We want to bid for a regional education authority's tender for design-and-technology kits: a small wooden accordion player worked by a crank. Pupils of nine and up glue it together with ordinary white glue, and then it sits on a classroom shelf and gets cranked by everybody. We'd make about 3,000 a year. One turn of the crank should squeeze the bellows once, move the playing hand, make him nod as if he sings, and tap his foot three times, in waltz time. The class has to see how a single turn becomes four different movements. Head and bellows should each swing at least 25 degrees, or nobody at the back will notice.

Keep it within 180 mm wide, 110 deep and 275 high, and under 300 g. It mustn't topple on a shelf that tilts 10 degrees. A finger turns it, about one turn a second, either way round. Rate the crank at 0.05 N m and allow for 1 N of resistance at the bellows. Children will hold a limb still and keep cranking, so nothing should break at that rating. It lives in heated rooms and damp store cupboards and has to keep turning in both. No batteries, no paint from us, and it has to pass EN 71.

Tenders are won mostly on price, so this is a cheap-to-middle product, but the authority also scores how well it lasts. We're a general wood and craft-kit shop with saws, routers, lathes, drilling jigs, presses, a laser, sanding and finishing drums and a few printers. We buy in timber, textiles, moulded plastics, fasteners and small metal parts from the usual suppliers.

The designer's answer:

## What one turn has to do

There are four outputs from one input, and three run once a turn while the foot runs three times. The loads are small. At the bellows, 1 N on a 4.5 mm eccentric asks for 4.5 N mm. Foot, hand and head add roughly 4 N mm more. Doubling that for friction gives about 17 N mm, or 1 N at a handle 17 mm from the shaft.

The abuse case governs strength: a limb is held while 0.05 N m goes into the crank. On the head's 4 mm eccentric at mid-stroke that makes 50 / 4 = 12.5 N. The hand's 3 mm one makes 50 / 3 = 16.7 N at its lever and about 15 N in its rod. Near the ends of the stroke the lever arm shrinks and only friction limits the force, so it can be higher there; that has to be tested.

## Where the works go

The seated figure needs about 75 mm of depth, from toes to the back of the bench. Works behind him add at least the 53 mm of the bellows follower: 128 mm, over the 110 allowed. Works beside him put an 82 mm bench next to a 106 mm box and 39 mm of crank: 227 mm, over 180. So he sits on top of a cam box, 106 × 75 × 88 mm, left open at front and back so that the class sees the cams.

| Choice | Taken | Alternative and why it loses |
|---|---|---|
| Three taps a turn | one cam with three lobes | 3:1 gears need a second shaft, and module 1 teeth are only 1.6 mm of wood |
| Foot follower | flat lever between cam and rod | a rod directly on the lobe meets a 44° flank (tan = 8.66/9) and can jam in its hole |
| Bellows | disc in a closed cage, driven both ways | a rod resting on a cam only pushes; opening would depend on a few grams against the folds |
| Singing | whole head nods over a fixed chin | a moving jaw needs another cam for the nod |

## Four cams on one shaft

The shaft is 6 mm bamboo in 6.5 mm holes, with 0.25 mm of end play at each wall. Cams and crank web are glued on without keys. The shortest seat, 5 mm long, holds about π × 6 × 5 × 3 mm × 3 N/mm² = 0.8 N m, against 0.05. Each cam works its own member, so pupils may glue them at any angle.

- **Foot:** tips at radius 14 and flats at 9 lift the lever; 38 mm from the pivot the rod rises about 5 mm. The rod is loose and pushes up the thigh. Once the heel has landed, it drops clear.
- **Hand:** a 30 mm disc, 3 mm off centre, lifts a second lever and its rod about 7 mm. The rod carries the hand; the arm follows on loose pins.
- **Head:** a 25 mm disc, 4 mm off centre, lifts the upper of two steel pins on a post. A 6 mm rod joins the post to the back of the head.
- **Bellows:** a 32 mm disc, 4.5 mm off centre, runs in a 33.2 mm gap. The 1.2 mm of play is there for damp: disc and bars may swell by about 1 mm.

All followers but the cage return by weight.

## A bellows that folds evenly

Six 3 mm slats and two ends are glued to one strip of stiffened cotton, leaving seven folds. Cut parallel, the strip would open most at its root, where the moment is largest. A swallowtail narrows it toward the moving end, so that stiffness falls with moment.

The bellows opens from about 8° to 45°, over which its pin drops 8.9 mm, matching the 9 mm stroke. The pin also drifts 0.6 mm sideways, so the block on the rod has a slot for it. The left hand is glued to the moving end and drags the left arm along. That wrist is an eye countersunk from both sides, which can rock 38° on its pin. With the bellows fully open it rocks about 31°, and elbow link and forearm span 29 of their 33.5 mm; the heel of the hand is bevelled to clear the forearm there.

## A head over a fixed chin

The chin stands on a 3 mm neck pin. The head turns on a pin through the chin, and the rod drives a second pin 12.5 mm behind it. At the ends of the stroke the rear pin lies 4.5 mm below and 3.5 mm above the nod axis: asin(4.5/12.54) + asin(3.5/12.54) = 37° of nod. Both pins run in both cheeks, which keeps the fork from swinging off its cam.

## Woods and how they are cut

At 3,000 kits we make some 357,000 pieces a year, 119 per kit; two steel pins are bought. Stock sections, common dowels and drilling jigs matter more than clever shapes.

| Pieces | Material | Process | What it asks of the shape |
|---|---|---|---|
| Box, bench, trunk, levers, cage bars, post, slats, bellows ends and stand, hand block | pine | sawn from planed stock, mostly jig-drilled; router for the cage's sockets, the waist and the bellows fork | rectangles, grain along the length |
| Shoes, hands, crank web, keyboard, nose, ankle link | pine | routed from board | flat profiles |
| Face and cheeks | pine | sawn at the crown's slope; cheeks finished on the router | one common slope |
| Round cams | beech | sliced from rod, drilled off centre | plain discs |
| Foot cam, chin, elbow link, rod end | beech | routed | flat profiles |
| Limbs, head rod | beech | sawn dowel, laps routed, cross-drilled | 12, 9.5 and 6 mm rounds |
| Collars, bosses, washer, spacer, eyes, beret | beech | turned, drilled, parted off | one bore |
| Shaft, handle, rods, other pins, pegs | bamboo | sawn dowel; three headed pins turned | 3 and 6 mm only |
| Fork pins | stainless steel | bought cut to length, ends chamfered | 3 mm, like the other pins |
| Bellows hinge | cotton buckram | die-cut | flat strip |

Most sawn and routed pieces are tumbled, which rounds their edges by 0.3 to 0.5 mm. Drills are 3.1 mm for glued pins, 3.4 for running pins and 2.9 for four dry push fits.

We buy dowel, planed pine and beech, steel pins, buckram, glue and wax. There is no motor, wiring or hose.

## Building it without gluing it solid

No pin carries wet glue through a running hole. Pins at hip, knee, shoulders and head set first; then the moving part slides on. The right elbow's pin and the three headed pins have to pass through the moving part, so their glue goes into the far hole and not on the pin.

1. Glue up the cage. Thread shaft, cams, cage, levers and collars between the walls.
2. Peg walls to floor and deck, then fit the second boss, web and handle.
3. Add the bench, push rods, pelvis and legs.
4. Fit the torso. Lower the head rod into its post, hold the post and push the upper fork pin through both; it squares the fork to the head.
5. Build the bellows flat, push it home on its rod, and peg it to the torso.
6. Add hands and arms, then chin and head. Centre the fork on its cam before the neck sets, and wax the cams.

For service, the ankle, bellows and fork pins push out dry. Most other joints are permanent.

## Check against the brief

| Target | Verdict |
|---|---|
| 180 mm wide | met: 64.75 + 91.75 = 156.5 over shaft end and handle |
| 110 mm deep | met: box 75; the beret overhangs about 7.5 behind, and a leg lifted by hand reaches about 25 in front, about 108 in all |
| 275 mm high | met: about 246, at the beret's rim with the head forward |
| 300 g | met by estimate: about 240 g |
| Stable at 10° | to be tested; I estimate that it tips at about 19° |
| Three taps; one cycle of the rest | met by the cams |
| One turn a second, either way | to be tested for friction; a falling lobe asks for only about 10 mm × (6.28/s)² = 0.4 m/s², far below gravity, and the flat followers work both ways |
| 25° swings | met: 37° at the head; at the bellows about 37° while weight keeps the play on one side, and about 29° once 1 N of resistance both ways makes cage, shaft and rod end lose all their 2.1 mm |
| Works visible | met: box open front and back |
| Finger effort, 1 N at the bellows | to be tested; about 1 N at the handle by estimate |
| Nothing breaks at 0.05 N m | to be tested; with the head held at mid-stroke the fork pins reach 106 of about 200 N/mm²; wrist pin and hand rod, with the upper arm held, are still to be worked out |
| Heated and damp rooms | to be tested |
| White glue, no paint or battery | met |
| Built by pupils of nine; lasts in class | to be tested |
| EN 71 | to be tested |
| Price | not costed; material, machine time and packing per kit have to be added up before we bid |

With the right upper arm held, the hand's 7 mm rise would tilt the forearm by up to about 14°, more than its 3 mm wrist pin can turn in the hand's 3.6 mm slot. The bending in that pin and in the hand rod has to be worked out before release; if it is too much, the slot must be opened up.

Of the pins worked out so far, the hardest-worked is the upper one in the fork. With the head held, 12.5 N acts 22.5 mm from the post: 12.5 × 22.5 / 2.65 = 106 N/mm² in a 3 mm pin. I expect bamboo to yield there from about 0.03 N m, and it could break while a child is cranking. So both fork pins are stainless steel, which yields at about 200 N/mm²; with the head held up, the disc comes down on the lower one just as hard. It is the price of using one pin diameter throughout. White glue doesn't hold steel, so they are a push fit, whose grip has to be tested in damp and heat. The upper one also passes through the head rod, where the 1.5 mm of beech on either side mustn't split. The bamboo neck pin may be the next to give, so fork and neck have to be tested with the head held near the ends of the stroke.

The bellows disc sits 4.5 mm off centre because play eats into its stroke. At 4 mm, 1 N both ways would leave only about 24.5°. At 4.5 mm it leaves 9 − 2.1 = 6.9 mm, and 6.9 / 8.9 × 37° = about 29°. The cage ties stand far enough apart to clear the disc by 1 mm on each side.

Two places leave little wood or room. The rod end has 1.3 mm between socket and slot, and in the hand block a peg clears the rod by 0.1 mm. Both rely on drilling to a set depth.

design.py (build123d, millimetres) builds the pieces and their assembly, and ends with product, the parts list, where each made piece names the folder of its shop programs. Its other words: bodies: what moves as one, the first standing still; joins: how the copies of a body hold; joints: a tree, each at 0 in the pose drawn; stops: copies that meet at the end of a range; loops: pins that close a linkage; couples: gears, screws, belts and cables; followers: pushed along until they touch; order: each copy with the way it comes from, and how far; show: about six seconds of the product at work; along: threaded on before the wire is fixed; slings: cloth or cord fast to two bodies; bends: pressed aside as the other moves; yearly: how many are made in a year; spec: the ratings, loads, sizes and flows of such a product; turn: leaves its place by turning; drives: what moves each axis. Part 1 of 2:

FILE: design.py
"""Hand-cranked wooden accordion player. Left and right are the figure's own: his left is +x, at the crank."""
from math import acos, asin, atan2, cos, degrees, hypot, radians, sin, sqrt, tan

from build123d import *


# Stock and fits
BOARD = 8
PIN, SHAFT, LEG, ARM = 3, 6, 12, 9.5  # dowels
PIN_GLUE, PIN_RUN = 3.1, 3.4  # drills for a glued and for a running pin
PIN_PRESS = 2.9  # a dry push fit, for a pin that has to pass through a running hole: no glue comes near it; and for steel, which white glue doesn't hold
SHAFT_GLUE, SHAFT_RUN = 6.1, 6.5
PLAY = 0.3  # between faces that turn on each other; set with a shim when collars and pins are glued
EDGE = 0.5  # tumbled edges
LEAD = 0.3  # lead-in on pins and holes
PEG, PEG_IN_BOARD, SPARE = 12, 4.5, 0.5  # locating pegs, and room for glue under a pin
PEG_IN_BLOCK = PEG - PEG_IN_BOARD
KNEE_PIN, ELBOW_PIN, CROSS_PIN, AXLE_PIN, LONG_PIN = 16, 18, 21, 26, 52
COLLAR_D, BEAD_D, RING_T = 9, 6.5, 3
WASHER_D, WASHER_T = 5.5, 1.5  # inside the right hip

# Box and bench
BOX_W, BOX_D, WALL_H = 106, 75, 72
WALL_X = (BOX_W - BOARD) / 2
WALL_PEG_Y = 25
DECK_Z = BOARD + WALL_H
DECK_TOP = DECK_Z + BOARD
SEAT_W, SEAT_D, SUPPORT_H = 82, 40, 39
SUPPORT_X = (SEAT_W - BOARD) / 2
SUPPORT_PEG_Y = 12
BENCH_Y = (BOX_D - SEAT_D) / 2
SEAT_Z = DECK_TOP + SUPPORT_H
SEAT_TOP = SEAT_Z + BOARD

# Camshaft and crank; angles about x count from the back (+y) upward
# Each cam works a member of its own, so they may be glued at any angle; each may stand 1.5 off its place along the shaft
SHAFT_Y, SHAFT_Z = 1.5, 43.5
BOSS_D, BOSS_L, END_PLAY = 12, 11.5, 0.25
BOSS_X = BOX_W / 2 + END_PLAY
WEB_L, WEB_W, WEB_TIP_W, WEB_T, WEB_TAIL, WEB_R = 30.5, 13.5, 11.5, 5, 7, 1.5
WEB_X = BOSS_X + BOSS_L
SHAFT_L = 2 * WEB_X + WEB_T
THROW, HANDLE_L, CRANK_ANGLE = 17, 27, 198
LOBE_PITCH_R, LOBE_R, FOOT_CAM_T, FOOT_CAM_X, FOOT_CAM_ANGLE = 10, 4, 6, -23, 105
CAM_T = 8
HAND_CAM_D, HAND_CAM_OFF, HAND_CAM_X, HAND_CAM_ANGLE = 30, 3, -10.5, 25
HEAD_CAM_D, HEAD_CAM_OFF, HEAD_CAM_X, HEAD_CAM_ANGLE = 25, 4, 0, 232  # 3.5 of flat rim lie on each side of the fork pin, which all the play lets wander 1.9
CAGE_CAM_D, CAGE_CAM_OFF, CAGE_CAM_ANGLE = 32, 4.5, 20

# Levers, followers and rods
PIVOT_Y, PIVOT_Z = -31.5, 63.5
PIVOT_IN_WALL = 4
PIVOT_L = BOX_W - 2 * BOARD + 2 * PIVOT_IN_WALL
STRIP_W, STRIP_T = 10, 8  # the strip that levers and cage bars are cut from
LEVER_L, LEVER_NOSE, FOOT_LEVER_X = 68, 5.5, -25
LEVER_PITCH = STRIP_W + RING_T + 2 * PLAY
ROD_Y, FOOT_ROD_X, HAND_ROD_X = 6.5, -22.5, -9.5
FOOT_ROD_L, HAND_ROD_L = 73.8, 115
CAGE_X, CAGE_ROD_Y, CAGE_ROD_L = 30.5, 3, 86.5
CAGE_PLAY = 1.2  # disc and bars swell by 1 from a heated room to a damp one
CAGE_GAP, TIE_Y, BAR_L = CAGE_CAM_D + CAGE_PLAY, 23, 53  # the ties clear the disc by 1
CAGE_SOCKET = 7  # ties and rod stand on the flat floors of their sockets, which sets the gap and the bellows' height
TIE_L = CAGE_GAP + 2 * CAGE_SOCKET
HEAD_ROD_Y, HEAD_ROD_L, HEAD_ROD_TIP = 25, 131.5, 4.5  # the length runs from the post to the cross hole
BODY_BORE = 8  # the head rod leans a little as the head nods
POST_T, POST_H, FORK_LOW, FORK_PITCH = 9, 50, 5, 31.5
ROD_IN_POST = POST_H - FORK_LOW - FORK_PITCH + HEAD_ROD_TIP  # the upper fork pin passes through the rod and keys the fork square to the head

# Trunk
PELVIS_W, PELVIS_D, PELVIS_H, PELVIS_Y = 16, 22, 16.5, 22
PELVIS_PEG_X, SEAT_PEG_Y, WAIST_PEG_Y = 4, 14.2, 17.5
TORSO_W, TORSO_D, TORSO_H, TORSO_Y, TORSO_TAPER = 35, 18, 40, 23, 2.5
TORSO_Z = SEAT_TOP + PELVIS_H
TORSO_FRONT = TORSO_Y - TORSO_D / 2
SHOULDER_Y, SHOULDER_Z = 22.5, 183.5
NECK_IN_TORSO, SHOULDER_IN_TORSO = 7.5, 12

# Legs
THIGH, THIGH_END = 34, 6  # hip to knee, and what stands past each pin
RIGHT_THIGH, RIGHT_THIGH_END = 32, 7.5  # the long end meets the shin's shoulder too steeply to wedge
LEFT_HIP_Y, LEFT_HIP_Z = 18, SEAT_TOP + LEG / 2
LEFT_LEG_X = PELVIS_W / 2 + RING_T + LEG / 2
RIGHT_HIP = (-18.7, 20.5, 140.5)
SPLAY, THIGH_RISE, SHIN_LEAN = 8, 9, 11
HIP_IN_PELVIS = 6
THIGH_FLAT, THIGH_FLAT_L = 2, 20  # a flat underneath takes the foot rod, whose tip stays 1.5 inside its edge
HIP_TAIL = LEG / 2 - THIGH_FLAT  # rounded about the pin, so that it never touches the seat; the torso stops a lifted thigh
SHIN, SHIN_TOP, SHIN_END, LOOSE_LAP = 38.5, 4.5, 4, 7.5  # knee to ankle; the lap's shoulder stands off the pin
TIGHT_LAP = LEG / 2 + 0.1
SLOT_W, SLOT_ROOF, SLOT_SLOPE = 3.5, 3.8, 25  # the roof stands off the ankle pin and falls toward the calf
SHIN_HEEL_R = 3  # the shin's rear corner never touches the shoe
LINK_W, LINK_T, LINK_PITCH, LINK_FOOT = 10, 3, 11.3, 3
LINK_RIDGE, TOE_UP, TOE_DOWN = 3.5, 14, 28  # two shoulders beside the link's ridge meet the roof, at these angles from square
SHOE_L, SHOE_W, SHOE_H, TOE_H, INSTEP, HEEL = 27, 12.5, 9.5, 4.3, 13.5, 5
INSTEP_R = 8
SHOE_PIN_Z = 4.7
LEFT_HEEL = 6
LEFT_SHIN_L = LEFT_HIP_Z + LEG / 2 - DECK_TOP - SHOE_H

# Accordion
LEAF_H, LEAF_D, SLAT_T, SLATS = 41, 21, 3, 6
FIXED_T, MOVING_T = 6, 7
FAN_X, FAN_Y, FAN_Z, FAN = 8.7, 3, 153, 16  # the first fold, and the opening
FOLD = FAN / (SLATS + 1)
FAN_FRONT = FAN_Y - LEAF_D / 2
FIXED_PEGS = (12, 30)  # above the fixed end's foot
FAN_PIN_UP, FORK_W, FORK_H = 4.8, 7.2, 14
ROUTER_R = 1.6  # the cutter's corners in the fork
ROD_END_T, ROD_END_OUT, ROD_END_UP = 6.5, 7, 4.3  # from the rod's axis and the pin's height
ROD_END_BACK = ((-0.6, ROD_END_UP), (-2.5, 1.2), (-3.1, -2))  # falls away from the last slat
ROD_END_SOCKET = 5  # blind: the rod stands on its flat floor, 1.3 under the slot
PIN_SLOT_X, PIN_DRIFT = 0.5, 0.8  # room for the pin's sideways travel
# The tape is buckram, cotton stiffened with size, and each fold is a leaf spring: the 1 mm that stays unglued between two slats' rounded feet.
TAPE_T, TAPE_TAIL = 0.5, 5
TAPE_TONGUE = 3.5  # a swallowtail narrows it as the moment falls, to two tongues and 7 N mm/rad at the last fold, so the folds open alike
KEYS_W, KEYS_T, KEYS_Y, KEYS_BEVEL, KEYS_R = 7, 3, 1, (3.5, 6), 9
STAND_D = 12
STAND_H = FAN_Z - TAPE_T - SEAT_TOP

# Arms
HAND_H, FINGER_T = 12.5, 3
RIGHT_HAND_L, RIGHT_HAND_T, RIGHT_PALM, WRIST_X, WRIST_Y = 16, 7.5, 8.8, -14.8, -5
BLOCK_W, BLOCK_D, BLOCK_SOCKET = 9.5, 12, 7.5
WRIST_SLOT, WRIST_DRIFT, HAND_PEG_X = 3.6, 0.8, 2.6  # the wrist pin lies in a short slot, on the peg of the hand
HAND_PEG_DEPTH = 5  # to a flat floor, well under the back of the hand; in the block the peg's hole just opens into the rod's socket
SPACER_L = 5.5
RIGHT_UPPER_L, RIGHT_UPPER_ANGLE = 27.8, 35
RIGHT_FORE_L, RIGHT_FORE_TAIL = 28.2, 6.5
BEAD_SEAT, BEAD_SEAT_D = 4.5, 7.5  # a spot face for the shoulder's bead, from the mitre
ELBOW_IN_ARM, WRIST_IN_ARM, WRIST_IN_HAND = 4, 7, 9
LEFT_HAND_L, LEFT_HAND_T, LEFT_HAND_H, LEFT_PALM, LEFT_HAND_DROOP = 15.5, 9, 11.5, 6.5, 24
WRIST_PIN_AT, WRIST_PIN_HIGH = 4.5, 0.7  # from the heel of the hand, and above its middle
HEEL_BEVEL = (2, 4.5)  # clears the forearm when the bellows is open
WRIST_PIN_UP, WRIST_IN_END = 19, 4.5  # above the moving end's foot
WRIST_PIN_L, PIN_HEAD_D, PIN_HEAD_T = 22.5, 5, 1.2  # a head keeps the eye from dropping off
LEFT_SHOULDER_X, STUB_IN_TORSO, ARM_END, ARM_LAP = 26.5, 5, 3.7, 7
LEFT_UPPER_L, LEFT_UPPER_END, UPPER_FLAT, FLAT_L = 25, 5, 1.5, 14
ELBOW_LINK_L, ELBOW_LINK_W = 10, 7.5
LINK_DROP = UPPER_FLAT + PLAY + LINK_T
FOREARM_PIN_L = ARM / 2 + 2 * PLAY + LINK_T
LEFT_FORE_L, FORE_LAP, EYE_W, EYE_T, EYE_NECK = 23.5, 9.5, 8, 3, 10
EYE_BORE, EYE_MOUTH, EYE_CONE = 4.2, 6.4, 82  # it can rock 38 degrees on the pin
LEFT_DROP, LINK_SWING, ELBOW_BEND = 29.9, 25, 119.3

# Head, about the nodding pin
NOD_Z, NECK_BEHIND = 203, 5
FACE_W, CHEEK_T, HEAD_D, HEAD_FRONT = 14, 3.5, 20, -3.5
CHEEK_DOWN, CHEEK_R, MOUTH_UP, CROWN, CROWN_SLOPE = 5.5, 5, 5.7, 26.5, 18
REAR_PIN = (12.5, -1)  # the two pins are glued in head rod and chin and run in both cheeks, so that the fork can't swing off its cam
CHIN_R, CHIN_TAIL, CHIN_TAIL_UP = 5, 8, 3  # the tail takes the neck
CHIN_W = FACE_W - 2 * PLAY
NECK_IN_CHIN = CROSS_PIN - NECK_IN_TORSO - (NOD_Z - CHIN_R - TORSO_Z - TORSO_H)
NOSE_W, NOSE_L, NOSE_TIP, NOSE_TOP, NOSE_UP = 3.5, 16.5, 6.3, 2, 6.2
EYE_X, EYE_UP, PUPIL = 5.2, 19.3, 2
BERET_D, BERET_T, BERET_R, BERET_RIM, STALK = 32.5, 10, 3, 1, 4.5

X, Y, Z = Vector(1, 0, 0), Vector(0, 1, 0), Vector(0, 0, 1)
STANDING = (Align.CENTER, Align.CENTER, Align.MIN)


def polar(r, angle):
    return r * cos(radians(angle)), r * sin(radians(angle))


def lever_angle(offset, angle, r):
    """The tilt of a lever that lies on a round of radius r, whose centre stands off the camshaft."""
    y, z = polar(offset, angle)
    y, z = y + SHAFT_Y - PIVOT_Y, z + SHAFT_Z - PIVOT_Z
    return degrees(atan2(z, y) + asin((r + STRIP_T / 2) / hypot(y, z)))


def rod_foot(tilt):
    """The height of a push rod that stands on a lever."""
    t = radians(tilt)
    return PIVOT_Z + STRIP_T / 2 / cos(t) + (ROD_Y - PIVOT_Y) * tan(t) + (PIN / 2 - LEAD) * abs(tan(t))


def on_shaft(x, angle):
    return Pos(x, SHAFT_Y, SHAFT_Z) * Rot(angle, 0, 0)


def along(at, way):
    """The place of a pin or ring that starts at a point and runs one way."""
    return Plane(at, z_dir=way).location


# Where the cams put their followers
FOOT_TILT = lever_angle(LOBE_PITCH_R, FOOT_CAM_ANGLE, LOBE_R)
HAND_TILT = lever_angle(HAND_CAM_OFF, HAND_CAM_ANGLE, HAND_CAM_D / 2)
HAND_Z = rod_foot(HAND_TILT) + HAND_ROD_L - BLOCK_SOCKET + HAND_H / 2
CAGE_Z = SHAFT_Z + polar(CAGE_CAM_OFF, CAGE_CAM_ANGLE)[1] + CAGE_GAP / 2
CAGE_ROD_Z = CAGE_Z + STRIP_W - CAGE_SOCKET
POST_Z = SHAFT_Z + polar(HEAD_CAM_OFF, HEAD_CAM_ANGLE)[1] + (HEAD_CAM_D + PIN) / 2 - FORK_PITCH - FORK_LOW
REAR_PIN_Z = POST_Z + POST_H + HEAD_ROD_L
NOD_Y = HEAD_ROD_Y - sqrt(hypot(*REAR_PIN) ** 2 - (REAR_PIN_Z - NOD_Z) ** 2)
NOD = degrees(atan2(REAR_PIN_Z - NOD_Z, HEAD_ROD_Y - NOD_Y) - atan2(REAR_PIN[1], REAR_PIN[0]))

# Frames of the links
HEAD = Pos(0, NOD_Y, NOD_Z) * Rot(NOD, 0, 0)
CROWN_TOP = Pos(0, HEAD_FRONT + HEAD_D / 2, CROWN) * Rot(0, -CROWN_SLOPE, 0)
LEFT_HIP = Pos(LEFT_LEG_X, LEFT_HIP_Y, LEFT_HIP_Z)
LEFT_KNEE = LEFT_HIP * Pos(0, -THIGH, 0)
HIP_AXLE = Pos(RIGHT_HIP) * Rot(0, 0, -SPLAY)
HIP = HIP_AXLE * Rot(-THIGH_RISE, 0, 0)
KNEE = HIP * Pos(PLAY, -RIGHT_THIGH, 0) * Rot(THIGH_RISE - SHIN_LEAN, 0, 0)
ANKLE_UP = (KNEE * Pos(0, 0, -SHIN)).position.Z - DECK_TOP - EDGE
TOE = (SHOE_L - HEEL - EDGE, SHOE_PIN_Z + LINK_PITCH - EDGE)
LEG_SPAN = (HIP_AXLE.inverse() * KNEE * Pos(0, 0, -SHIN)).position
HEEL_DOWN = degrees(asin((RIGHT_HIP[2] - DECK_TOP - SHOE_PIN_Z - LINK_PITCH) / hypot(LEG_SPAN.Y, LEG_SPAN.Z)) - atan2(-LEG_SPAN.Z, -LEG_SPAN.Y))
TIPTOE = degrees(asin(ANKLE_UP / hypot(*TOE)) - atan2(TOE[1], TOE[0]))
ANKLE = KNEE * Pos(0, 0, -SHIN) * Rot(SHIN_LEAN + TIPTOE, 0, 0)
FOLDS = [Pos(FAN_X, FAN_Y, FAN_Z) * Rot(0, FOLD, 0)]
for _ in range(SLATS):
    FOLDS.append(FOLDS[-1] * Pos(SLAT_T, 0, 0) * Rot(0, FOLD, 0))
MOVING_END = FOLDS[-1]
FAN_PIN = (MOVING_END * Pos(MOVING_T / 2, 0, FAN_PIN_UP)).position
ROD_END_DOWN = FAN_PIN.Z - CAGE_ROD_Z - CAGE_ROD_L + ROD_END_SOCKET
LEFT_HAND = MOVING_END * Pos(MOVING_T, 0, WRIST_PIN_UP) * Rot(-LEFT_HAND_DROOP, 0, 0)
LEFT_SHOULDER = Pos(LEFT_SHOULDER_X, SHOULDER_Y, SHOULDER_Z)
LEFT_UPPER = LEFT_SHOULDER * Pos(0, -PLAY, 0) * Rot(0, LEFT_DROP, 0)
ELBOW_LINK = LEFT_UPPER * Pos(LEFT_UPPER_L, 0, -LINK_DROP) * Rot(0, 0, LINK_SWING)
LEFT_FORE = ELBOW_LINK * Pos(ELBOW_LINK_L, 0, -PLAY) * Rot(0, 0, -ELBOW_BEND)
RIGHT_SHOULDER_X = -TORSO_W / 2 - SPACER_L - PLAY
ELBOW_FORWARD, ELBOW_OUT = polar(RIGHT_UPPER_L, RIGHT_UPPER_ANGLE)
ELBOW_REACH = ELBOW_FORWARD + PLAY + ARM / 2
RIGHT_UPPER = Pos(RIGHT_SHOULDER_X, SHOULDER_Y, SHOULDER_Z) * Rot(degrees(asin((SHOULDER_Z - HAND_Z) / ELBOW_REACH)), 0, 0)
RIGHT_FORE = RIGHT_UPPER * Pos(-ELBOW_OUT, -ELBOW_REACH, 0)


def socket(points, way, d=PIN_GLUE, depth=None):
    """Holes with a lead-in, drilled one way from points on a flat face; through, if they have no depth."""
    with Locations(*[Plane(p, z_dir=-way) for p in points]):
        CounterSinkHole(d / 2, d / 2 + LEAD, depth, counter_sink_angle=90)


def cross_hole(points, way, d=PIN_GLUE):
    """Plain holes right through."""
    with Locations(*[Plane(p, z_dir=way) for p in points]):
        Hole(d / 2)


def pegs_at(x, y, z, middle=0):
    return [(sx * x, middle + sy * y, z) for sx in (-1, 1) for sy in (-1, 1)]


# ---------------------------------------------------------------- box and bench
def make_floor():
    with BuildPart() as floor:
        Box(BOX_W, BOX_D, BOARD, align=STANDING)
        fillet(floor.edges(), EDGE)
        socket(pegs_at(WALL_X, WALL_PEG_Y, BOARD), -Z, depth=PEG_IN_BOARD)
    return floor.part


def wall(inward):
    with BuildPart() as board:
        Box(BOARD, BOX_D, WALL_H, align=STANDING)
        fillet(board.edges(), EDGE)
        for z, way in ((0, Z), (WALL_H, -Z)):
            socket([(0, y, z) for y in (-WALL_PEG_Y, WALL_PEG_Y)], way, depth=PEG_IN_BLOCK + SPARE)
        socket([(inward * BOARD / 2, SHAFT_Y, SHAFT_Z - BOARD)], -inward * X, SHAFT_RUN)
        socket([(inward * BOARD / 2, PIVOT_Y, PIVOT_Z - BOARD)], -inward * X, depth=PIVOT_IN_WALL + SPARE)
    return board.part


def make_far_wall():
    return wall(1)


def make_crank_wall():
    return wall(-1)


ROD_HOLES = [(FOOT_ROD_X, ROD_Y), (HAND_ROD_X, ROD_Y), (CAGE_X, CAGE_ROD_Y)]


def make_deck():
    with BuildPart() as deck:
        Box(BOX_W, BOX_D, BOARD, align=STANDING)
        fillet(deck.edges(), EDGE)
        socket(pegs_at(WALL_X, WALL_PEG_Y, 0), Z, depth=PEG_IN_BOARD)
        socket(pegs_at(SUPPORT_X, SUPPORT_PEG_Y, BOARD, BENCH_Y), -Z, depth=PEG_IN_BOARD)
        socket([(x, y, BOARD) for x, y in ROD_HOLES], -Z, PIN_RUN)
        socket([(0, HEAD_ROD_Y, BOARD)], -Z, SHAFT_RUN)
    return deck.part


def make_bench_support():
    with BuildPart() as support:
        Box(BOARD, SEAT_D, SUPPORT_H, align=STANDING)
        fillet(support.edges(), EDGE)
        for z, way in ((0, Z), (SUPPORT_H, -Z)):
            socket([(0, y, z) for y in (-SUPPORT_PEG_Y, SUPPORT_PEG_Y)], way, depth=PEG_IN_BLOCK + SPARE)
    return support.part


def make_seat():
    with BuildPart() as seat:
        Box(SEAT_W, SEAT_D, BOARD, align=STANDING)
        fillet(seat.edges(), EDGE)
        socket(pegs_at(SUPPORT_X, SUPPORT_PEG_Y, 0), Z, depth=PEG_IN_BOARD)
        socket([(x, SEAT_PEG_Y - BENCH_Y, BOARD) for x in (-PELVIS_PEG_X, PELVIS_PEG_X)], -Z, depth=PEG_IN_BOARD)
        socket([(x, y - BENCH_Y, BOARD) for x, y in ROD_HOLES], -Z, PIN_RUN)
        socket([(0, HEAD_ROD_Y - BENCH_Y, BOARD)], -Z, BODY_BORE)
    return seat.part


# ---------------------------------------------------------------- dowels and rings
def dowel(d, length):
    with BuildPart() as rod:
        Cylinder(d / 2, length, align=STANDING)
        chamfer(rod.edges().filter_by(GeomType.CIRCLE), LEAD)
    return rod.part


def ring(d, bore, length):
    with BuildPart() as part:
        Cylinder(d / 2, length, align=STANDING)
        chamfer(part.edges().filter_by(GeomType.CIRCLE), LEAD)
        socket([(0, 0, length)], -Z, bore)
    return part.part


def make_peg():
    return dowel(PIN, PEG)


def make_knee_pin():
    return dowel(PIN, KNEE_PIN)


def make_elbow_pin():
    return dowel(PIN, ELBOW_PIN)


def make_cross_pin():
    return dowel(PIN, CROSS_PIN)


def make_axle_pin():
    return dowel(PIN, AXLE_PIN)


def make_long_pin():
    return dowel(PIN, LONG_PIN)


def make_cage_tie():
    return dowel(PIN, TIE_L)


def make_pivot_rod():
    return dowel(PIN, PIVOT_L)


def make_foot_rod():
    return dowel(PIN, FOOT_ROD_L)


def make_hand_rod():
    return dowel(PIN, HAND_ROD_L)


def make_bellows_rod():
    return dowel(PIN, CAGE_ROD_L)


def make_camshaft():
    return dowel(SHAFT, SHAFT_L)


def make_handle():
    return dowel(SHAFT, HANDLE_L)


def make_collar():
    return ring(COLLAR_D, PIN_GLUE, RING_T)


def make_small_collar():
    return ring(BEAD_D, PIN_GLUE, RING_T)


def make_eye():
    return ring(BEAD_D, PUPIL, RING_T)


def make_shoulder_spacer():
    return ring(ARM, PIN_GLUE, SPACER_L)


def make_washer():
    return ring(WASHER_D, PIN_GLUE, WASHER_T)


def make_boss():
    return ring(BOSS_D, SHAFT_GLUE, BOSS_L)


def headed_pin(length):
    with BuildPart() as pin:
        Cylinder(PIN / 2, length, align=STANDING)
        with Locations((0, 0, length)):
            Cylinder(PIN_HEAD_D / 2, PIN_HEAD_T, align=STANDING)
        ends = pin.edges().filter_by(GeomType.CIRCLE).sort_by(Axis.Z)
        chamfer([ends[0], ends[-1]], LEAD)
    return pin.part


def make_wrist_pin():
    return headed_pin(WRIST_PIN_L)


def make_forearm_pin():
    return headed_pin(FOREARM_PIN_L)


# ---------------------------------------------------------------- crank, cams and followers
def make_crank_web():
    with BuildPart() as web:
        with BuildSketch(Plane.YZ) as outline:
            tip = WEB_L - WEB_TAIL
            Polygon((-WEB_TAIL, -WEB_W / 2), (tip, -WEB_TIP_W / 2), (tip, WEB_TIP_W / 2), (-WEB_TAIL, WEB_W / 2), align=None)
            fillet(outline.vertices(), WEB_R)
        extrude(amount=WEB_T)
        fillet(web.faces().filter_by(Axis.X).edges(), EDGE)
        socket([(WEB_T, 0, 0), (WEB_T, THROW, 0)], -X, SHAFT_GLUE)
    return web.part


def make_foot_cam():
    with BuildPart() as cam:
        with BuildSketch(Plane.YZ) as lobes:
            RegularPolygon(LOBE_PITCH_R + 2 * LOBE_R, 3)
            fillet(lobes.vertices(), LOBE_R)
        extrude(amount=FOOT_CAM_T / 2, both=True)
        fillet(cam.faces().filter_by(Axis.X).edges(), EDGE)
        socket([(FOOT_CAM_T / 2, 0, 0)], -X, SHAFT_GLUE)
    return cam.part


def disc_cam(d, offset):
    with BuildPart() as cam:
        with BuildSketch(Plane.YZ):
            with Locations((offset, 0)):
                Circle(d / 2)
        extrude(amount=CAM_T / 2, both=True)
        fillet(cam.edges().filter_by(GeomType.CIRCLE), EDGE)
        socket([(CAM_T / 2, 0, 0)], -X, SHAFT_GLUE)
    return cam.part


def make_hand_cam():
    return disc_cam(HAND_CAM_D, HAND_CAM_OFF)


def make_head_cam():
    return disc_cam(HEAD_CAM_D, HEAD_CAM_OFF)


def make_cage_cam():
    return disc_cam(CAGE_CAM_D, CAGE_CAM_OFF)


def make_lever():
    with BuildPart() as lever:
        with Locations((0, LEVER_L / 2 - LEVER_NOSE, 0)):
            Box(STRIP_W, LEVER_L, STRIP_T)
        fillet(lever.edges(), EDGE)
        socket([(STRIP_W / 2, 0, 0)], -X, PIN_RUN)
    return lever.part


def cage_bar(rod):
    with BuildPart() as bar:
        Box(STRIP_T, BAR_L, STRIP_W, align=STANDING)
        fillet(bar.edges(), EDGE)
        socket([(0, y, 0 if rod else STRIP_W) for y in (-TIE_Y, TIE_Y)], Z if rod else -Z, depth=CAGE_SOCKET)
        if rod:
            socket([(0, CAGE_ROD_Y - SHAFT_Y, STRIP_W)], -Z, depth=CAGE_SOCKET)
    return bar.part


def make_cage_top_bar():
    return cage_bar(True)


def make_cage_bottom_bar():
    return cage_bar(False)


def make_fork_post():
    with BuildPart() as post:
        Box(POST_T, STRIP_W, POST_H, align=STANDING)
        fillet(post.edges(), EDGE)
        socket([(0, 0, POST_H)], -Z, SHAFT_GLUE, ROD_IN_POST)
        socket([(0, STRIP_W / 2, z) for z in (FORK_LOW, FORK_LOW + FORK_PITCH)], -Y, PIN_PRESS)
    return post.part


def make_head_rod():
    with BuildPart() as rod:
        add(dowel(SHAFT, ROD_IN_POST + HEAD_ROD_L + HEAD_ROD_TIP))
        cross_hole([(0, 0, HEAD_ROD_TIP)], Y, PIN_PRESS)
        cross_hole([(0, 0, ROD_IN_POST + HEAD_ROD_L)], X)
    return rod.part


# ---------------------------------------------------------------- trunk
HIP_WAY = Vector(*polar(1, -SPLAY), 0)
HIP_GAP = (-PELVIS_W / 2 - RIGHT_HIP[0]) / HIP_WAY.X


def make_pelvis():
    origin = Vector(0, PELVIS_Y, SEAT_TOP)
    with BuildPart() as pelvis:
        Box(PELVIS_W, PELVIS_D, PELVIS_H, align=STANDING)
        fillet(pelvis.edges(), EDGE)
        socket([(0, HEAD_ROD_Y - PELVIS_Y, PELVIS_H)], -Z, BODY_BORE)
        sides = (-PELVIS_PEG_X, PELVIS_PEG_X)
        socket([(x, SEAT_PEG_Y - PELVIS_Y, 0) for x in sides], Z, depth=PEG_IN_BLOCK + SPARE)
        socket([(x, WAIST_PEG_Y - PELVIS_Y, PELVIS_H) for x in sides], -Z, depth=PEG_IN_BOARD)
        socket([Vector(PELVIS_W / 2, LEFT_HIP_Y, LEFT_HIP_Z) - origin], -X, depth=HIP_IN_PELVIS)
        with Locations(Plane(Vector(RIGHT_HIP) + HIP_WAY * HIP_GAP - origin, z_dir=-HIP_WAY)):
            Hole(PIN_GLUE / 2, HIP_IN_PELVIS)
    return pelvis.part


def make_torso():
    origin = Vector(0, TORSO_Y, TORSO_Z)
    half = [(PELVIS_W / 2, 0), (TORSO_W / 2, TORSO_TAPER), (TORSO_W / 2, TORSO_H)]
    with BuildPart() as torso:
        with BuildSketch(Plane.XZ):
            Polygon(*half, *[(-x, z) for x, z in reversed(half)], align=None)
        extrude(amount=TORSO_D / 2, both=True)
        fillet(torso.edges(), EDGE)
        socket([(0, HEAD_ROD_Y - TORSO_Y, TORSO_H)], -Z, BODY_BORE)
        socket([(0, NOD_Y + NECK_BEHIND - TORSO_Y, TORSO_H)], -Z, depth=NECK_IN_TORSO)
        socket([(x, WAIST_PEG_Y - TORSO_Y, 0) for x in (-PELVIS_PEG_X, PELVIS_PEG_X)], Z, depth=PEG_IN_BLOCK + SPARE)
        socket([Vector(FAN_X - FIXED_T / 2, TORSO_FRONT, FAN_Z + up) - origin for up in FIXED_PEGS], Y, depth=PEG_IN_BOARD)
        socket([Vector(-TORSO_W / 2, SHOULDER_Y, SHOULDER_Z) - origin], X, depth=SHOULDER_IN_TORSO)
        socket([Vector(TORSO_W / 2, SHOULDER_Y, SHOULDER_Z) - origin], -X, ARM + 0.1, STUB_IN_TORSO + SPARE)
    return torso.part


# ---------------------------------------------------------------- legs
def thigh(tail, length, end, lap, hip_hole):
    """Along -y from the hip; the half toward -x runs on past the knee."""
    with BuildPart() as part:
        with BuildSketch(Plane.XZ.offset(-tail)):
            Circle(LEG / 2)
        extrude(amount=tail + length + end)
        fillet(part.edges().filter_by(GeomType.CIRCLE), EDGE)
        with Locations((0, lap - length, 0)):
            Box(LEG, 2 * LEG, 2 * LEG, align=(Align.MIN, Align.MAX, Align.CENTER), mode=Mode.SUBTRACT)
        cross_hole([(0, 0, 0)], X, hip_hole)
        cross_hole([(0, -length, 0)], X)
    return part.part


def round_off(y, z, r):
    """Rounds the lower rear corner of a limb's end, straight across it, about a centre at y, z."""
    with BuildSketch(Plane.YZ) as corner, Locations((y, z)):
        Rectangle(LEG, LEG, align=(Align.MIN, Align.MAX))
        Circle(r, mode=Mode.SUBTRACT)
    extrude(corner.sketch, amount=LEG, both=True, mode=Mode.SUBTRACT)


def make_right_thigh():
    with BuildPart() as part:
        add(thigh(HIP_TAIL, RIGHT_THIGH, RIGHT_THIGH_END, LOOSE_LAP, PIN_RUN))
        with Locations((0, -THIGH_FLAT_L, THIGH_FLAT - LEG / 2)):
            Box(LEG, THIGH, LEG, align=(Align.CENTER, Align.MIN, Align.MAX), mode=Mode.SUBTRACT)
        round_off(0, 0, HIP_TAIL)
    return part.part


def make_left_thigh():
    return thigh(THIGH_END, THIGH, THIGH_END, TIGHT_LAP, PIN_GLUE)


def shin(top, length, lap, knee_hole):
    """Down from the knee; the half toward +x runs on past it."""
    with BuildPart() as part:
        with BuildSketch(Plane.XY.offset(top)):
            Circle(LEG / 2)
        extrude(amount=-length)
        fillet(part.edges().filter_by(GeomType.CIRCLE), EDGE)
        with Locations((0, 0, -lap)):
            Box(LEG, 2 * LEG, 2 * LEG, align=(Align.MAX, Align.CENTER, Align.MIN), mode=Mode.SUBTRACT)
        cross_hole([(0, 0, 0)], X, knee_hole)
    return part.part


SLOT_TOP = Pos(0, 0, -SHIN) * Rot(-SLOT_SLOPE, 0, 0) * Pos(0, 0, SLOT_ROOF)


def make_right_shin():
    with BuildPart() as part:
        add(shin(SHIN_TOP, SHIN_TOP + SHIN + SHIN_END, LOOSE_LAP, PIN_RUN))
        with Locations(SLOT_TOP):
            Box(SLOT_W, 2 * LEG, LEG, align=(Align.CENTER, Align.CENTER, Align.MAX), mode=Mode.SUBTRACT)
        round_off(LEG / 2 - SHIN_HEEL_R, SHIN_HEEL_R - SHIN - SHIN_END, SHIN_HEEL_R)
        cross_hole([(0, 0, -SHIN)], X, PIN_PRESS)
    return part.part


def make_left_shin():
    with BuildPart() as part:
        add(shin(LEG / 2, LEFT_SHIN_L, TIGHT_LAP, PIN_GLUE))
        socket([(0, 0, LEG / 2 - LEFT_SHIN_L)], Z, depth=PEG_IN_BLOCK + SPARE)
    return part.part


def shoe(heel):
    """The origin lies in the sole, under the leg."""
    with BuildPart() as part:
        with BuildSketch(Plane.YZ) as side:
            Polygon((heel, 0), (heel, SHOE_H), (heel - INSTEP, SHOE_H), (heel - SHOE_L, TOE_H), (heel - SHOE_L, 0), align=None)
            instep = side.vertices().sort_by_distance((heel - INSTEP, SHOE_H))[0]
            fillet(instep, INSTEP_R)
        extrude(amount=SHOE_W / 2, both=True)
        ends = part.edges().filter_by(Axis.X).group_by(Axis.Y)
        fillet([*ends[0], *ends[-1], *part.faces().filter_by(Axis.X).edges()], EDGE)
    return part.part


def make_left_shoe():
    with BuildPart() as part:
        add(shoe(LEFT_HEEL))
        socket([(0, 0, SHOE_H)], -Z, depth=PEG_IN_BOARD)
    return part.part


MORTISE_W, MORTISE_Z = LINK_T + 0.1, SHOE_PIN_Z - LINK_FOOT  # open at the heel


def make_right_shoe():
    with BuildPart() as part:
        add(shoe(HEEL))
        with BuildSketch(Plane.XY.offset(MORTISE_Z)):
            SlotCenterPoint((0, HEEL), (0, -LINK_W / 2), MORTISE_W)
        extrude(amount=SHOE_H, mode=Mode.SUBTRACT)
        cross_hole([(0, 0, SHOE_PIN_Z)], X)
    return part.part


def make_ankle_link():
    """The origin is the ankle pin. Its shoulders meet the slot's roof at 40 degrees, too steeply to wedge."""
    r, foot = LINK_W / 2, -LINK_PITCH - LINK_FOOT
    roof, meet = 90 - SLOT_SLOPE, degrees(acos(SLOT_ROOF / r))
    front, rear = roof + meet + TOE_UP, roof - meet - TOE_DOWN
    with BuildPart() as link:
        with BuildSketch(Plane.YZ):
            with BuildLine():
                CenterArc((0, 0), r, front, 180 - front)
                Polyline((-r, 0), (-r, foot), (r, foot), polar(r, rear), polar(LINK_RIDGE, (front + rear) / 2), polar(r, front))
            make_face()
        extrude(amount=LINK_T / 2, both=True)
        cross_hole([(0, 0, 0)], X, PIN_RUN)
        cross_hole([(0, 0, -LINK_PITCH)], X)
    return link.part


# ---------------------------------------------------------------- accordion
LEAF = (Align.MIN, Align.CENTER, Align.MIN)
FIXED_D = TORSO_FRONT - FAN_FRONT


def make_slat():
    with BuildPart() as slat:
        Box(SLAT_T, LEAF_D, LEAF_H, align=LEAF)
        fillet(slat.edges(), EDGE)
    return slat.part


def make_fixed_end():
    with BuildPart() as end:
        Box(FIXED_T, FIXED_D, LEAF_H, align=(Align.MAX, Align.MAX, Align.MIN))
        fillet(end.edges(), EDGE)
        socket([(-FIXED_T / 2, 0, up) for up in FIXED_PEGS], -Y, depth=PEG_IN_BLOCK + SPARE)
    return end.part


def make_moving_end():
    with BuildPart() as end:
        with BuildSketch(Plane.YZ):
            Rectangle(LEAF_D, LEAF_H, align=(Align.CENTER, Align.MIN))
            RectangleRounded(FORK_W, 2 * FORK_H, ROUTER_R, mode=Mode.SUBTRACT)
        extrude(amount=MOVING_T)
        fillet(end.edges().filter_by(lambda e: e.center().Z > FORK_H or abs(e.center().Y) > FORK_W), EDGE)
        cross_hole([(MOVING_T / 2, 0, FAN_PIN_UP)], Y, PIN_PRESS)
        socket([(MOVING_T, 0, WRIST_PIN_UP)], -X, depth=WRIST_IN_END)
    return end.part


def make_rod_end():
    """The origin lies on the rod's axis, at the height of the pin."""
    with BuildPart() as block:
        with BuildSketch(Plane.XZ):
            Polygon((ROD_END_OUT, -ROD_END_DOWN), (ROD_END_OUT, ROD_END_UP), *ROD_END_BACK, (ROD_END_BACK[-1][0], -ROD_END_DOWN), align=None)
        extrude(amount=ROD_END_T / 2, both=True)
        fillet(block.edges(), EDGE)
        with BuildSketch(Plane.XZ), Locations((PIN_SLOT_X, 0)):
            SlotCenterToCenter(PIN_DRIFT, PIN_RUN)
        extrude(amount=ROD_END_T, both=True, mode=Mode.SUBTRACT)
        socket([(0, 0, -ROD_END_DOWN)], Z, depth=ROD_END_SOCKET)
    return block.part


def make_keyboard():
    with BuildPart() as keys:
        with BuildSketch(Plane.XZ):
            with BuildLine():
                foot = sqrt(KEYS_R ** 2 - (KEYS_R - KEYS_W + KEYS_T / 2) ** 2)
                Polyline((-KEYS_T / 2, 0), (0, 0), (0, LEAF_H), (KEYS_BEVEL[0] - KEYS_W, LEAF_H), (-KEYS_W, LEAF_H - KEYS_BEVEL[1]), (-KEYS_W, foot))
                TangentArc((-KEYS_W, foot), (-KEYS_T / 2, 0), tangent=(0, -1))
            make_face()
        extrude(amount=KEYS_T / 2, both=True)
    return keys.part


def make_stand():
    with BuildPart() as stand:
        Box(FIXED_T, STAND_D, STAND_H, align=(Align.MAX, Align.MAX, Align.MIN))
        fillet(stand.edges(), EDGE)
    return stand.part


TAPE_R = SLAT_T / 2 / tan(radians(FOLD / 2))  # the tape's upper face touches the foot of each slat
TAPE_FLAT = FIXED_T - SLAT_T / 2
TAPE_VEE = (FOLD / 2, FAN - FOLD / 2)  # degrees from the start of the curve to the first and the last fold


def make_hinge_tape():
    """The origin is where the tape begins to curve."""
    with BuildPart() as tape:
        with BuildSketch(Plane.XZ):
            with BuildLine():
                for r in (TAPE_R, TAPE_R - TAPE_T):
                    curve = CenterArc((0, -TAPE_R), r, 90, -FAN)
                    Line(curve @ 0, curve @ 0 - X * TAPE_FLAT)
                    Line(curve @ 1, curve @ 1 + (curve % 1) * (TAPE_TAIL - SLAT_T / 2))
                Line((-TAPE_FLAT, 0), (-TAPE_FLAT, -TAPE_T))
                tip = curve @ 1 + (curve % 1) * (TAPE_TAIL - SLAT_T / 2)
                Line(tip, tip + Vector(*polar(TAPE_T, 90 - FAN)))
            make_face()
        extrude(amount=LEAF_D / 2, both=True)
        with BuildSketch():
            first, last = (polar(TAPE_R - TAPE_T / 2, angle)[1] for angle in TAPE_VEE)
            gap = LEAF_D / 2 - TAPE_TONGUE
            Polygon((first, 0), (last, -gap), (last + TAPE_TAIL, -gap), (last + TAPE_TAIL, gap), (last, gap), align=None)
        extrude(amount=LEAF_H, both=True, mode=Mode.SUBTRACT)
    return tape.part


# ---------------------------------------------------------------- arms
def make_right_hand():
    """The origin lies in the heel of the hand, on the wrist pin."""
    back = RIGHT_HAND_T / 2
    with BuildPart() as hand:
        with BuildSketch():
            Polygon((0, -back), (RIGHT_PALM, -back), (RIGHT_HAND_L, back - FINGER_T), (RIGHT_HAND_L, back), (0, back), align=None)
        extrude(amount=HAND_H / 2, both=True)
        fillet(hand.edges(), EDGE)
        with BuildSketch(Plane.YZ):
            SlotCenterToCenter(WRIST_DRIFT, WRIST_SLOT)
        extrude(amount=WRIST_IN_HAND, mode=Mode.SUBTRACT)
        socket([(HAND_PEG_X, back, -PIN)], -Y, depth=HAND_PEG_DEPTH)
    return hand.part


BLOCK_Y = WRIST_Y + RIGHT_HAND_T / 2


def make_hand_block():
    with BuildPart() as block:
        Box(BLOCK_W, BLOCK_D, HAND_H, align=(Align.MIN, Align.MIN, Align.CENTER))
        fillet(block.edges(), EDGE)
        socket([(HAND_ROD_X - WRIST_X, ROD_Y - BLOCK_Y, -HAND_H / 2)], Z, depth=BLOCK_SOCKET)
        socket([(HAND_PEG_X, 0, -PIN)], Y, depth=PEG - HAND_PEG_DEPTH)
    return block.part


def make_left_hand():
    """The origin lies in the palm, on the wrist pin."""
    tip = WRIST_PIN_AT - LEFT_HAND_L
    with BuildPart() as hand:
        with BuildSketch(Plane.XY.offset(-WRIST_PIN_HIGH)):
            Polygon((0, tip), (FINGER_T, tip), (LEFT_HAND_T, WRIST_PIN_AT - LEFT_PALM), (LEFT_HAND_T, WRIST_PIN_AT - HEEL_BEVEL[0]),
                    (LEFT_HAND_T - HEEL_BEVEL[1], WRIST_PIN_AT), (0, WRIST_PIN_AT), align=None)
        extrude(amount=LEFT_HAND_H / 2, both=True)
        fillet(hand.edges(), EDGE)
        socket([(LEFT_HAND_T, 0, 0)], -X)
    return hand.part


SHOULDER_FACE = Vector(*polar(1, 90 - RIGHT_UPPER_ANGLE), 0) * -1
ELBOW_FACE = Vector(*polar(1, -RIGHT_UPPER_ANGLE), 0)


def make_right_upper_arm():
    """Along +x from the shoulder, mitred at both ends so that its two pins stand square to each other."""
    with BuildPart() as arm:
        with BuildSketch(Plane.YZ):
            Circle(ARM / 2)
        extrude(amount=2 * RIGHT_UPPER_L, both=True)
        split(bisect_by=Plane((0, 0, 0), z_dir=-SHOULDER_FACE))
        split(bisect_by=Plane((RIGHT_UPPER_L, 0, 0), z_dir=-ELBOW_FACE))
        cross_hole([(0, 0, 0)], SHOULDER_FACE, PIN_RUN)
        with Locations(Plane(-SHOULDER_FACE * BEAD_SEAT, z_dir=-SHOULDER_FACE)):
            Cylinder(BEAD_SEAT_D / 2, ARM, align=STANDING, mode=Mode.SUBTRACT)
        socket([(RIGHT_UPPER_L, 0, 0)], -ELBOW_FACE, depth=ELBOW_IN_ARM)
    return arm.part


def arm_dowel(start, end):
    with BuildPart() as part:
        with BuildSketch(Plane.YZ.offset(start)):
            Circle(ARM / 2)
        extrude(amount=end - start)
        fillet(part.edges().filter_by(GeomType.CIRCLE), EDGE)
    return part.part


def step(at, way, side):
    """Cuts away the corner that lies one way along x from a point, and to one side of it."""
    with Locations(Plane(at, x_dir=way, z_dir=side)):
        Box(3 * ARM, 2 * ARM, ARM, align=LEAF, mode=Mode.SUBTRACT)


def make_right_forearm():
    with BuildPart() as arm:
        add(arm_dowel(-RIGHT_FORE_TAIL, RIGHT_FORE_L - RIGHT_FORE_TAIL))
        cross_hole([(0, 0, 0)], Y, PIN_RUN)
        socket([(RIGHT_FORE_L - RIGHT_FORE_TAIL, 0, 0)], -X, depth=WRIST_IN_ARM)
    return arm.part


STUB_ROOT = TORSO_W / 2 - STUB_IN_TORSO - LEFT_SHOULDER_X


def make_left_shoulder():
    with BuildPart() as stub:
        add(arm_dowel(STUB_ROOT, ARM_END))
        step((-ARM_LAP, 0, 0), X, -Y)
        cross_hole([(0, 0, 0)], Y)
    return stub.part


def make_left_upper_arm():
    with BuildPart() as arm:
        add(arm_dowel(-ARM_END, LEFT_UPPER_L + LEFT_UPPER_END))
        step((ARM_LAP, 0, 0), -X, Y)
        step((LEFT_UPPER_L + LEFT_UPPER_END - FLAT_L, 0, -UPPER_FLAT), X, -Z)
        cross_hole([(0, 0, 0)], Y, PIN_RUN)
        cross_hole([(LEFT_UPPER_L, 0, 0)], Z)
    return arm.part


def make_elbow_link():
    with BuildPart() as link:
        with BuildSketch(), Locations((ELBOW_LINK_L / 2, 0)):
            SlotCenterToCenter(ELBOW_LINK_L, ELBOW_LINK_W)
        extrude(amount=LINK_T)
        cross_hole([(0, 0, 0)], Z, PIN_RUN)
        cross_hole([(ELBOW_LINK_L, 0, 0)], Z)
    return link.part


def make_left_forearm():
    """Along +x from the elbow. The eye is countersunk from both sides, so that it rocks on the wrist pin."""
    neck = LEFT_FORE_L - EYE_NECK
    with BuildPart() as arm:
        add(arm_dowel(-ARM_END, neck))
        with BuildSketch(Plane.XZ):
            with Locations((neck, 0)):
                Rectangle(EYE_NECK, EYE_W, align=(Align.MIN, Align.CENTER))
            with Locations((LEFT_FORE_L, 0)):
                Circle(EYE_W / 2)
        extrude(amount=EYE_T / 2, both=True)
        step((FORE_LAP, 0, 0), -X, Z)
        cross_hole([(0, 0, 0)], Z, PIN_RUN)
        with Locations(*[Plane((LEFT_FORE_L, side * EYE_T / 2, 0), z_dir=side * Y) for side in (-1, 1)]):
            CounterSinkHole(EYE_BORE / 2, EYE_MOUTH / 2, EYE_T, counter_sink_angle=EYE_CONE)
    return arm.part


# ---------------------------------------------------------------- head
def make_chin():
    with BuildPart() as chin:
        with BuildSketch(Plane.YZ):
            with BuildLine():
                corner = (CHIN_TAIL, CHIN_TAIL_UP)
                touch = degrees(atan2(CHIN_TAIL_UP, CHIN_TAIL)) + 90 - degrees(asin(CHIN_R / hypot(*corner)))
                front = CenterArc((0, 0), CHIN_R, touch, 270 - touch)
                Polyline(front @ 1, (CHIN_TAIL, -CHIN_R), corner, front @ 0)
            make_face()
        extrude(amount=CHIN_W / 2, both=True)
        socket([(CHIN_W / 2, 0, 0)], -X)
        socket([(0, NECK_BEHIND, -CHIN_R)], Z, depth=NECK_IN_CHIN)
    return chin.part


def make_face_block():
    with BuildPart() as face:
        with Locations((0, HEAD_FRONT + HEAD_D / 2, MOUTH_UP)):
            Box(FACE_W, HEAD_D, 2 * CROWN, align=STANDING)
        split(bisect_by=Plane(CROWN_TOP), keep=Keep.BOTTOM)
        fillet(face.edges(), LEAD)
        socket([CROWN_TOP.position], -Plane(CROWN_TOP).z_dir, depth=CROSS_PIN - BERET_T - STALK)
    return face.part


def cheek(side):
    with BuildPart() as plate:
        with BuildSketch(Plane.YZ.offset(side * (FACE_W + CHEEK_T) / 2)) as outline:
            with Locations((HEAD_FRONT, -CHEEK_DOWN)):
                Rectangle(HEAD_D, 2 * CROWN, align=Align.MIN)
            fillet(outline.vertices().group_by(Axis.Y)[0].sort_by(Axis.X)[0], CHEEK_R)
        extrude(amount=CHEEK_T / 2, both=True)
        split(bisect_by=Plane(CROWN_TOP), keep=Keep.BOTTOM)
        fillet(plate.faces().filter_by(Axis.X).edges(), LEAD)
        cross_hole([(0, 0, 0), (0, *REAR_PIN)], X, PIN_RUN)
    return plate.part


def make_left_cheek():
    return cheek(1)


def make_right_cheek():
    return cheek(-1)


def make_nose():
    with BuildPart() as nose:
        with BuildSketch(Plane.YZ):
            Polygon((0, 0), (0, NOSE_L), (-NOSE_TOP, NOSE_L), (-NOSE_TIP, 0), align=None)
        extrude(amount=NOSE_W / 2, both=True)
        fillet(nose.edges(), LEAD)
    return nose.part


def make_beret():
    with BuildPart() as beret:
        Cylinder(BERET_D / 2, BERET_T, align=STANDING)
        fillet(beret.edges().filter_by(GeomType.CIRCLE).sort_by(Axis.Z)[0], BERET_R)
        fillet(beret.edges().filter_by(GeomType.CIRCLE).sort_by(Axis.Z)[-1], BERET_RIM)
        socket([(0, 0, 0)], Z)
    return beret.part


if __name__ == "__main__":
    peg, knee_pin, elbow_pin, cross_pin, axle_pin, long_pin = make_peg(), make_knee_pin(), make_elbow_pin(), make_cross_pin(), make_axle_pin(), make_long_pin()
    collar, small_collar, boss, lever, support, slat, eye = make_collar(), make_small_collar(), make_boss(), make_lever(), make_bench_support(), make_slat(), make_eye()
    forearm_pin, tie = make_forearm_pin(), make_cage_tie()
    crank = on_shaft(WEB_X, CRANK_ANGLE)

    hand_lever_x = FOOT_LEVER_X + LEVER_PITCH
    sole = ANKLE * Pos(0, 0, -LINK_PITCH - SHOE_PIN_Z)
    left_sole = Pos(LEFT_LEG_X, LEFT_HIP_Y - THIGH, DECK_TOP)
    head_side = -FACE_W / 2 - CHEEK_T
    assembly = Compound(children=[
        Pos(0, 0, 0) * make_floor(),  # Floor-1
        Pos(-WALL_X, 0, BOARD) * make_far_wall(),  # Far wall-1
        Pos(WALL_X, 0, BOARD) * make_crank_wall(),  # Crank wall-1
        Pos(0, 0, DECK_Z) * make_deck(),  # Deck-1
        *[Pos(x, BENCH_Y, DECK_TOP) * support for x in (-SUPPORT_X, SUPPORT_X)],  # Bench support
        Pos(0, BENCH_Y, SEAT_Z) * make_seat(),  # Seat-1
        *[Pos(p) * peg for p in pegs_at(WALL_X, WALL_PEG_Y, BOARD - PEG_IN_BOARD)],  # Peg
        *[Pos(p) * peg for p in pegs_at(WALL_X, WALL_PEG_Y, DECK_Z - PEG_IN_BLOCK)],  # Peg
        *[Pos(p) * peg for p in pegs_at(SUPPORT_X, SUPPORT_PEG_Y, DECK_TOP - PEG_IN_BOARD, BENCH_Y)],  # Peg
        *[Pos(p) * peg for p in pegs_at(SUPPORT_X, SUPPORT_PEG_Y, SEAT_Z - PEG_IN_BLOCK, BENCH_Y)],  # Peg
        along((-WEB_X, SHAFT_Y, SHAFT_Z), X) * make_camshaft(),  # Camshaft-1
        *[along((side * BOSS_X, SHAFT_Y, SHAFT_Z), side * X) * boss for side in (-1, 1)],  # Boss
        crank * make_crank_web(),  # Crank web-1
        crank * along((0, THROW, 0), X) * make_handle(),  # Handle-1
        on_shaft(FOOT_CAM_X, FOOT_CAM_ANGLE) * make_foot_cam(),  # Foot cam-1
        on_shaft(HAND_CAM_X, HAND_CAM_ANGLE) * make_hand_cam(),  # Hand cam-1
        on_shaft(HEAD_CAM_X, HEAD_CAM_ANGLE) * make_head_cam(),  # Head cam-1
        on_shaft(CAGE_X, CAGE_CAM_ANGLE) * make_cage_cam(),  # Cage cam-1
        along((-PIVOT_L / 2, PIVOT_Y, PIVOT_Z), X) * make_pivot_rod(),  # Pivot rod-1
        Pos(FOOT_LEVER_X, PIVOT_Y, PIVOT_Z) * Rot(FOOT_TILT, 0, 0) * lever,  # Lever-1
        Pos(hand_lever_x, PIVOT_Y, PIVOT_Z) * Rot(HAND_TILT, 0, 0) * lever,  # Lever-2
        *[along((FOOT_LEVER_X + (k - 0.5) * LEVER_PITCH - RING_T / 2, PIVOT_Y, PIVOT_Z), X) * collar for k in range(3)],  # Collar
        Pos(FOOT_ROD_X, ROD_Y, rod_foot(FOOT_TILT)) * make_foot_rod(),  # Foot rod-1
        Pos(HAND_ROD_X, ROD_Y, rod_foot(HAND_TILT)) * make_hand_rod(),  # Hand rod-1
        Pos(CAGE_X, SHAFT_Y, CAGE_Z) * make_cage_top_bar(),  # Cage top bar-1
        Pos(CAGE_X, SHAFT_Y, CAGE_Z - CAGE_GAP - STRIP_W) * make_cage_bottom_bar(),  # Cage bottom bar-1
        *[Pos(CAGE_X, SHAFT_Y + y, CAGE_Z + CAGE_SOCKET - TIE_L) * tie for y in (-TIE_Y, TIE_Y)],  # Cage tie
        Pos(CAGE_X, CAGE_ROD_Y, CAGE_ROD_Z) * make_bellows_rod(),  # Bellows rod-1
        Pos(CAGE_X, CAGE_ROD_Y, FAN_PIN.Z) * make_rod_end(),  # Rod end-1
        Pos(0, HEAD_ROD_Y, POST_Z) * make_fork_post(),  # Fork post-1
        *[along((0, HEAD_ROD_Y + STRIP_W / 2, POST_Z + z), -Y) * long_pin for z in (FORK_LOW, FORK_LOW + FORK_PITCH)],  # Long pin
        Pos(0, HEAD_ROD_Y, POST_Z + POST_H - ROD_IN_POST) * make_head_rod(),  # Head rod-1
        Pos(0, PELVIS_Y, SEAT_TOP) * make_pelvis(),  # Pelvis-1
        *[Pos(x, SEAT_PEG_Y, SEAT_TOP - PEG_IN_BOARD) * peg for x in (-PELVIS_PEG_X, PELVIS_PEG_X)],  # Peg
        Pos(0, TORSO_Y, TORSO_Z) * make_torso(),  # Torso-1
        *[Pos(x, WAIST_PEG_Y, TORSO_Z - PEG_IN_BOARD) * peg for x in (-PELVIS_PEG_X, PELVIS_PEG_X)],  # Peg
        LEFT_HIP * make_left_thigh(),  # Left thigh-1
        LEFT_KNEE * make_left_shin(),  # Left shin-1
        left_sole * make_left_shoe(),  # Left shoe-1
        LEFT_HIP * along((LEG / 2, 0, 0), -X) * cross_pin,  # Cross pin-1
        LEFT_HIP * along((-LEG / 2, 0, 0), -X) * collar,  # Collar-4
        LEFT_KNEE * along((-LEG / 2, 0, 0), X) * peg,  # Peg-21
        left_sole * Pos(0, 0, SHOE_H - PEG_IN_BOARD) * peg,  # Peg-22
        HIP * make_right_thigh(),  # Right thigh-1
        HIP_AXLE * along((HIP_GAP + HIP_IN_PELVIS, 0, 0), -X) * axle_pin,  # Axle pin-1
        HIP_AXLE * along((-LEG / 2 - PLAY, 0, 0), -X) * collar,  # Collar-5
        HIP_AXLE * along((LEG / 2 + PLAY, 0, 0), X) * make_washer(),  # Washer-1
        KNEE * make_right_shin(),  # Right shin-1
        KNEE * along((LEG / 2 + PLAY + RING_T, 0, 0), -X) * knee_pin,  # Knee pin-1
        KNEE * along((LEG / 2 + PLAY, 0, 0), X) * collar,  # Collar-6
        ANKLE * along((-PEG / 2, 0, 0), X) * peg,  # Peg-23
        ANKLE * make_ankle_link(),  # Ankle link-1
        sole * make_right_shoe(),  # Right shoe-1
        sole * along((-PEG / 2, 0, SHOE_PIN_Z), X) * peg,  # Peg-24
        Pos(FAN_X, PELVIS_Y - PELVIS_D / 2, SEAT_TOP) * make_stand(),  # Stand-1
        Pos(FAN_X - SLAT_T / 2, FAN_Y, FAN_Z) * make_hinge_tape(),  # Hinge tape-1
        Pos(FAN_X, TORSO_FRONT, FAN_Z) * make_fixed_end(),  # Fixed end-1
        *[along((FAN_X - FIXED_T / 2, TORSO_FRONT + PEG_IN_BOARD, FAN_Z + up), -Y) * peg for up in FIXED_PEGS],  # Peg
        Pos(FAN_X - FIXED_T, KEYS_Y, FAN_Z) * make_keyboard(),  # Keyboard-1
        *[fold * slat for fold in FOLDS[:-1]],  # Slat
        MOVING_END * make_moving_end(),  # Moving end-1
        along(FAN_PIN - Y * CROSS_PIN / 2, Y) * cross_pin,  # Cross pin-2
        Pos(WRIST_X, BLOCK_Y, HAND_Z) * make_hand_block(),  # Hand block-1
        Pos(WRIST_X, WRIST_Y, HAND_Z) * make_right_hand(),  # Right hand-1
        along((SHOULDER_IN_TORSO - TORSO_W / 2, SHOULDER_Y, SHOULDER_Z), -X) * axle_pin,  # Axle pin-2
        along((-TORSO_W / 2, SHOULDER_Y, SHOULDER_Z), -X) * make_shoulder_spacer(),  # Shoulder spacer-1
        RIGHT_UPPER * Rot(0, 0, -90 - RIGHT_UPPER_ANGLE) * Rot(180, 0, 0) * make_right_upper_arm(),  # Right upper arm-1
        RIGHT_UPPER * along((-BEAD_SEAT - PLAY, 0, 0), -X) * small_collar,  # Small collar-1
        RIGHT_UPPER * along((-ELBOW_OUT, ELBOW_IN_ARM - ELBOW_FORWARD, 0), -Y) * elbow_pin,  # Elbow pin-1
        RIGHT_FORE * along((0, -ARM / 2 - PLAY, 0), -Y) * collar,  # Collar-7
        RIGHT_FORE * make_right_forearm(),  # Right forearm-1
        RIGHT_FORE * along((RIGHT_FORE_L - RIGHT_FORE_TAIL - WRIST_IN_ARM, 0, 0), X) * elbow_pin,  # Elbow pin-2
        LEFT_SHOULDER * make_left_shoulder(),  # Left shoulder-1
        LEFT_UPPER * make_left_upper_arm(),  # Left upper arm-1
        LEFT_UPPER * along((0, -ARM / 2 - PLAY - RING_T, 0), Y) * peg,  # Peg-27
        LEFT_UPPER * along((0, -ARM / 2 - PLAY, 0), -Y) * small_collar,  # Small collar-2
        ELBOW_LINK * make_elbow_link(),  # Elbow link-1
        ELBOW_LINK * along((0, 0, FOREARM_PIN_L - PLAY), -Z) * forearm_pin,  # Forearm pin-1
        LEFT_FORE * make_left_forearm(),  # Left forearm-1
        ELBOW_LINK * along((ELBOW_LINK_L, 0, LINK_T), -Z) * forearm_pin,  # Forearm pin-2
        LEFT_HAND * make_left_hand(),  # Left hand-1
        LEFT_HAND * along((-WRIST_IN_END, 0, 0), X) * make_wrist_pin(),  # Wrist pin-1
        along((WRIST_X + HAND_PEG_X, BLOCK_Y - HAND_PEG_DEPTH, HAND_Z - PIN), Y) * peg,  # Peg-28
        Pos(0, NOD_Y + NECK_BEHIND, TORSO_Z + TORSO_H - NECK_IN_TORSO) * cross_pin,  # Cross pin-3
        Pos(0, NOD_Y, NOD_Z) * make_chin(),  # Chin-1
        HEAD * make_face_block(),  # Face block-1
        HEAD * make_left_cheek(),  # Left cheek-1
        HEAD * make_right_cheek(),  # Right cheek-1
        *[HEAD * along((head_side, y, z), X) * cross_pin for y, z in ((0, 0), REAR_PIN)],  # Cross pin
        HEAD * Pos(0, HEAD_FRONT, NOSE_UP) * make_nose(),  # Nose-1
        *[HEAD * along((x, HEAD_FRONT, EYE_UP), -Y) * eye for x in (-EYE_X, EYE_X)],  # Eye
        HEAD * CROWN_TOP * make_beret(),  # Beret-1
        HEAD * CROWN_TOP * Pos(0, 0, BERET_T + STALK - CROSS_PIN) * cross_pin,  # Cross pin-6
    ])
